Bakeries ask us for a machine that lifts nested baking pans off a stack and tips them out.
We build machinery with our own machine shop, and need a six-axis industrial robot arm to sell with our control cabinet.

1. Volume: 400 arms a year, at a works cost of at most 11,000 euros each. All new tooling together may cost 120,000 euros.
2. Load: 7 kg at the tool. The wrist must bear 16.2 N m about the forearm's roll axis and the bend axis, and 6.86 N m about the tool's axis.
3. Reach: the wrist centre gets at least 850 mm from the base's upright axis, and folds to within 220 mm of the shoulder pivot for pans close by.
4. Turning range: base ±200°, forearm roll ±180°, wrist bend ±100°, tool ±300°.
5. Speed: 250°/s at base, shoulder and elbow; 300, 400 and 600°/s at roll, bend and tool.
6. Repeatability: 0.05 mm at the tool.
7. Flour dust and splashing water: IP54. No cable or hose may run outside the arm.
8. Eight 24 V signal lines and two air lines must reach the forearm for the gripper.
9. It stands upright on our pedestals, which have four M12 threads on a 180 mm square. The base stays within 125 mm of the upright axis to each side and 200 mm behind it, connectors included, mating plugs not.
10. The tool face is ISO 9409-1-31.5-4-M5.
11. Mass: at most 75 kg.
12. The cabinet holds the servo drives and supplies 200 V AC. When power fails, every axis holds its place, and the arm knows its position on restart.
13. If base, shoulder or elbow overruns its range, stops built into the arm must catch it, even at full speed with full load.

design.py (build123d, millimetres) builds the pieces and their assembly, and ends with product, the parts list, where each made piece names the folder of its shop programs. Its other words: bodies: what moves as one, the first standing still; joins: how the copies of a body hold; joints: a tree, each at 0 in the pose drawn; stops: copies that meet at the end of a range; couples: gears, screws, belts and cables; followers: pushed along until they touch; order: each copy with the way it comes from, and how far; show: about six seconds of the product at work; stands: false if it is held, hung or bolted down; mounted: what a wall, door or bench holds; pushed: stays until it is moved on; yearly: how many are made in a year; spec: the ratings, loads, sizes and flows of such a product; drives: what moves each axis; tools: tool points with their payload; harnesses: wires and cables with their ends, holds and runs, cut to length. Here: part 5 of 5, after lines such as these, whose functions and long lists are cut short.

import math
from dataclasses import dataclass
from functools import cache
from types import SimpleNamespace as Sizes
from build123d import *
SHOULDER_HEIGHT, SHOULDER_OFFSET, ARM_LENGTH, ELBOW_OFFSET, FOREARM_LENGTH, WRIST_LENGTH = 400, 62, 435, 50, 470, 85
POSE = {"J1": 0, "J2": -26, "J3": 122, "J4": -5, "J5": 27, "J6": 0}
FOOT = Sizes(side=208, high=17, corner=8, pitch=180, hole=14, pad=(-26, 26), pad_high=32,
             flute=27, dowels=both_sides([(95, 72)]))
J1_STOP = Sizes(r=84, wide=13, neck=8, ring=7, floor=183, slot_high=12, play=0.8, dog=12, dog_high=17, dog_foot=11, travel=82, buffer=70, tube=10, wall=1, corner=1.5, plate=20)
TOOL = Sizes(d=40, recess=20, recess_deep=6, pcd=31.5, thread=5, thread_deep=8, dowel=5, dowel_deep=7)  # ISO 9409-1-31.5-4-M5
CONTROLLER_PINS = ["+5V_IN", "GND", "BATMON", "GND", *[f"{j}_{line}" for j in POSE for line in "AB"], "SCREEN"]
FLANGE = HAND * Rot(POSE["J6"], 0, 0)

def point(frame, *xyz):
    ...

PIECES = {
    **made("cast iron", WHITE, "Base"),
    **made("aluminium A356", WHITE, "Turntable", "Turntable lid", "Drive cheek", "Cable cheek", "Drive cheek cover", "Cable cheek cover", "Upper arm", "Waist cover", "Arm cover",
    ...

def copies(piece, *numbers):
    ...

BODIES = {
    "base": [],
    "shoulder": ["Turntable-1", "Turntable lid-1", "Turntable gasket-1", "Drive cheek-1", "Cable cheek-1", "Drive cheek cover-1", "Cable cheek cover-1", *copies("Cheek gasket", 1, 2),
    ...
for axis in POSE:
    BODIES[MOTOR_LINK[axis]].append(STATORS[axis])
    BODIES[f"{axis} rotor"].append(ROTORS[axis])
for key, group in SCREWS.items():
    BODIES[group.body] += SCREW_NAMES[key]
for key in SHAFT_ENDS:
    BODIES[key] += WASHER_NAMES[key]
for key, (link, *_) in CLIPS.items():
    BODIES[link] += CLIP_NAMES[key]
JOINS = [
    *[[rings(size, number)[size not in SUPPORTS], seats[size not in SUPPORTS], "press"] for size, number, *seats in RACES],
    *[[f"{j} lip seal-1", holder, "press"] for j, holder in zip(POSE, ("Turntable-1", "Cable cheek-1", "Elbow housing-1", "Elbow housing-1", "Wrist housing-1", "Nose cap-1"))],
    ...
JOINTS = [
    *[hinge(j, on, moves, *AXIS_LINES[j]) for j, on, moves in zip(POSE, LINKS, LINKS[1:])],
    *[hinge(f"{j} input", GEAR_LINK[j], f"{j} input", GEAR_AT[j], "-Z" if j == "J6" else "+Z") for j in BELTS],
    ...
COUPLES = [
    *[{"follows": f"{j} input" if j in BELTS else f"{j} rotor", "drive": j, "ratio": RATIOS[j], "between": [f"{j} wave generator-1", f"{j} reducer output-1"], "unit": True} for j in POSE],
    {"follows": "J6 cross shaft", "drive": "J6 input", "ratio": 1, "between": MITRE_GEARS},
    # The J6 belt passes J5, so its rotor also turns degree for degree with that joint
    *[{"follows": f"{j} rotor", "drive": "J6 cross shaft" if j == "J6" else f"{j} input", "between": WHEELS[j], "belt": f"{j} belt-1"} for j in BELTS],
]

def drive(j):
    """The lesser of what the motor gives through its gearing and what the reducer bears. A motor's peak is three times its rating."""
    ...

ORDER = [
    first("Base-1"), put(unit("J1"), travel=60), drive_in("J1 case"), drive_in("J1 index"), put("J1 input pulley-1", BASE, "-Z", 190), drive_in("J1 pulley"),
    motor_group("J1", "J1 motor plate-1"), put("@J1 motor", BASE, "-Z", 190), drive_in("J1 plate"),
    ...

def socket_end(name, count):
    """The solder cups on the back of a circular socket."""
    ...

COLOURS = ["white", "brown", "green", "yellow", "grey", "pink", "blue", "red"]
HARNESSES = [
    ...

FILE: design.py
    {"name": "Signal link", "after": "Gripper socket-2",
     "ends": {"signal": socket_end("signal", len(CONTROLLER_PINS)), "board": {"board": "Battery board-1", "ref": "J1"}},
     "runs": [["signal", 234, [-124, 6, 74], [-112, 48, 76], [-70, 56, 62], [-25, 52, 50], "board"]],
     "cables": [{"kind": "16x0.08 screened PTFE cable, twisted pairs, with drain wire", "d": 4.2, "from": "signal", "to": "board",
                 "cores": [[net, str(k), str(k), colour, 0.6 if k < 3 else 0.02] for k, (net, colour) in enumerate(zip(CONTROLLER_PINS, (*2 * COLOURS, "screen")), 1)]}]},
]

product = {
    "name": "Six-axis industrial robot arm, 7 kg",
    "yearly": 400,
    "pieces": PIECES, "bodies": BODIES, "joins": JOINS, "joints": JOINTS, "couples": COUPLES, "drives": [drive(j) for j in POSE], "order": ORDER, "harnesses": HARNESSES,
    "tools": [{"on": "Tool flange-1", "at": point(FLANGE, WRIST_LENGTH, 0, 0), "payload_kg": 7}],
    # J1, J2, J3 and J5 have buffered stops just past the controller's limits; J4 and J6 pass a full turn, and have monitored limits only.
    "followers": [{"joint": "J1 dog", "between": ["Stop dog-1", "Stop lug-1"], "pushed": True}],
    "stops": [{"joint": "J1 dog", "at": way * J1_STOP.travel, "between": ["Stop dog-1", buffer]} for way, buffer in zip((1, -1), copies("Dog buffer", 1, 2))],
    "stands": False, "mounted": ["Base-1"],
    "show": [
        {"move": {"J1": -60, "J2": 62, "J3": -28, "J4": 5, "J5": 23, "J6": -90}, "seconds": 1.4},
        {"move": {"J1": -60, "J2": 40, "J3": -42, "J4": 5, "J5": 59, "J6": -90}, "seconds": 0.8},
        {"move": {"J1": 70, "J2": 55, "J3": -52, "J4": 5, "J5": -10, "J6": 90}, "seconds": 1.5},
        {"move": {"J1": 70, "J2": 66, "J3": -46, "J4": 185, "J5": -75, "J6": 180}, "seconds": 1.2},
        {"move": {j: 0 for j in POSE}, "seconds": 1.5}],
    "spec": {"grams": 67000, "volts": 200, "ip": 54, "mates": [["Tool flange-1", f"PCD {TOOL.pcd}"], ["Base-1", f"holes {FOOT.pitch}"]],
             "loads": [{"on": "Tool flange-1", "newtons": 69, "way": [0, 0, -1]}, *[{"joint": j, "newton_metres": moment} for j, moment in (("J4", 16.2), ("J5", 16.2), ("J6", 6.86))]]},
}
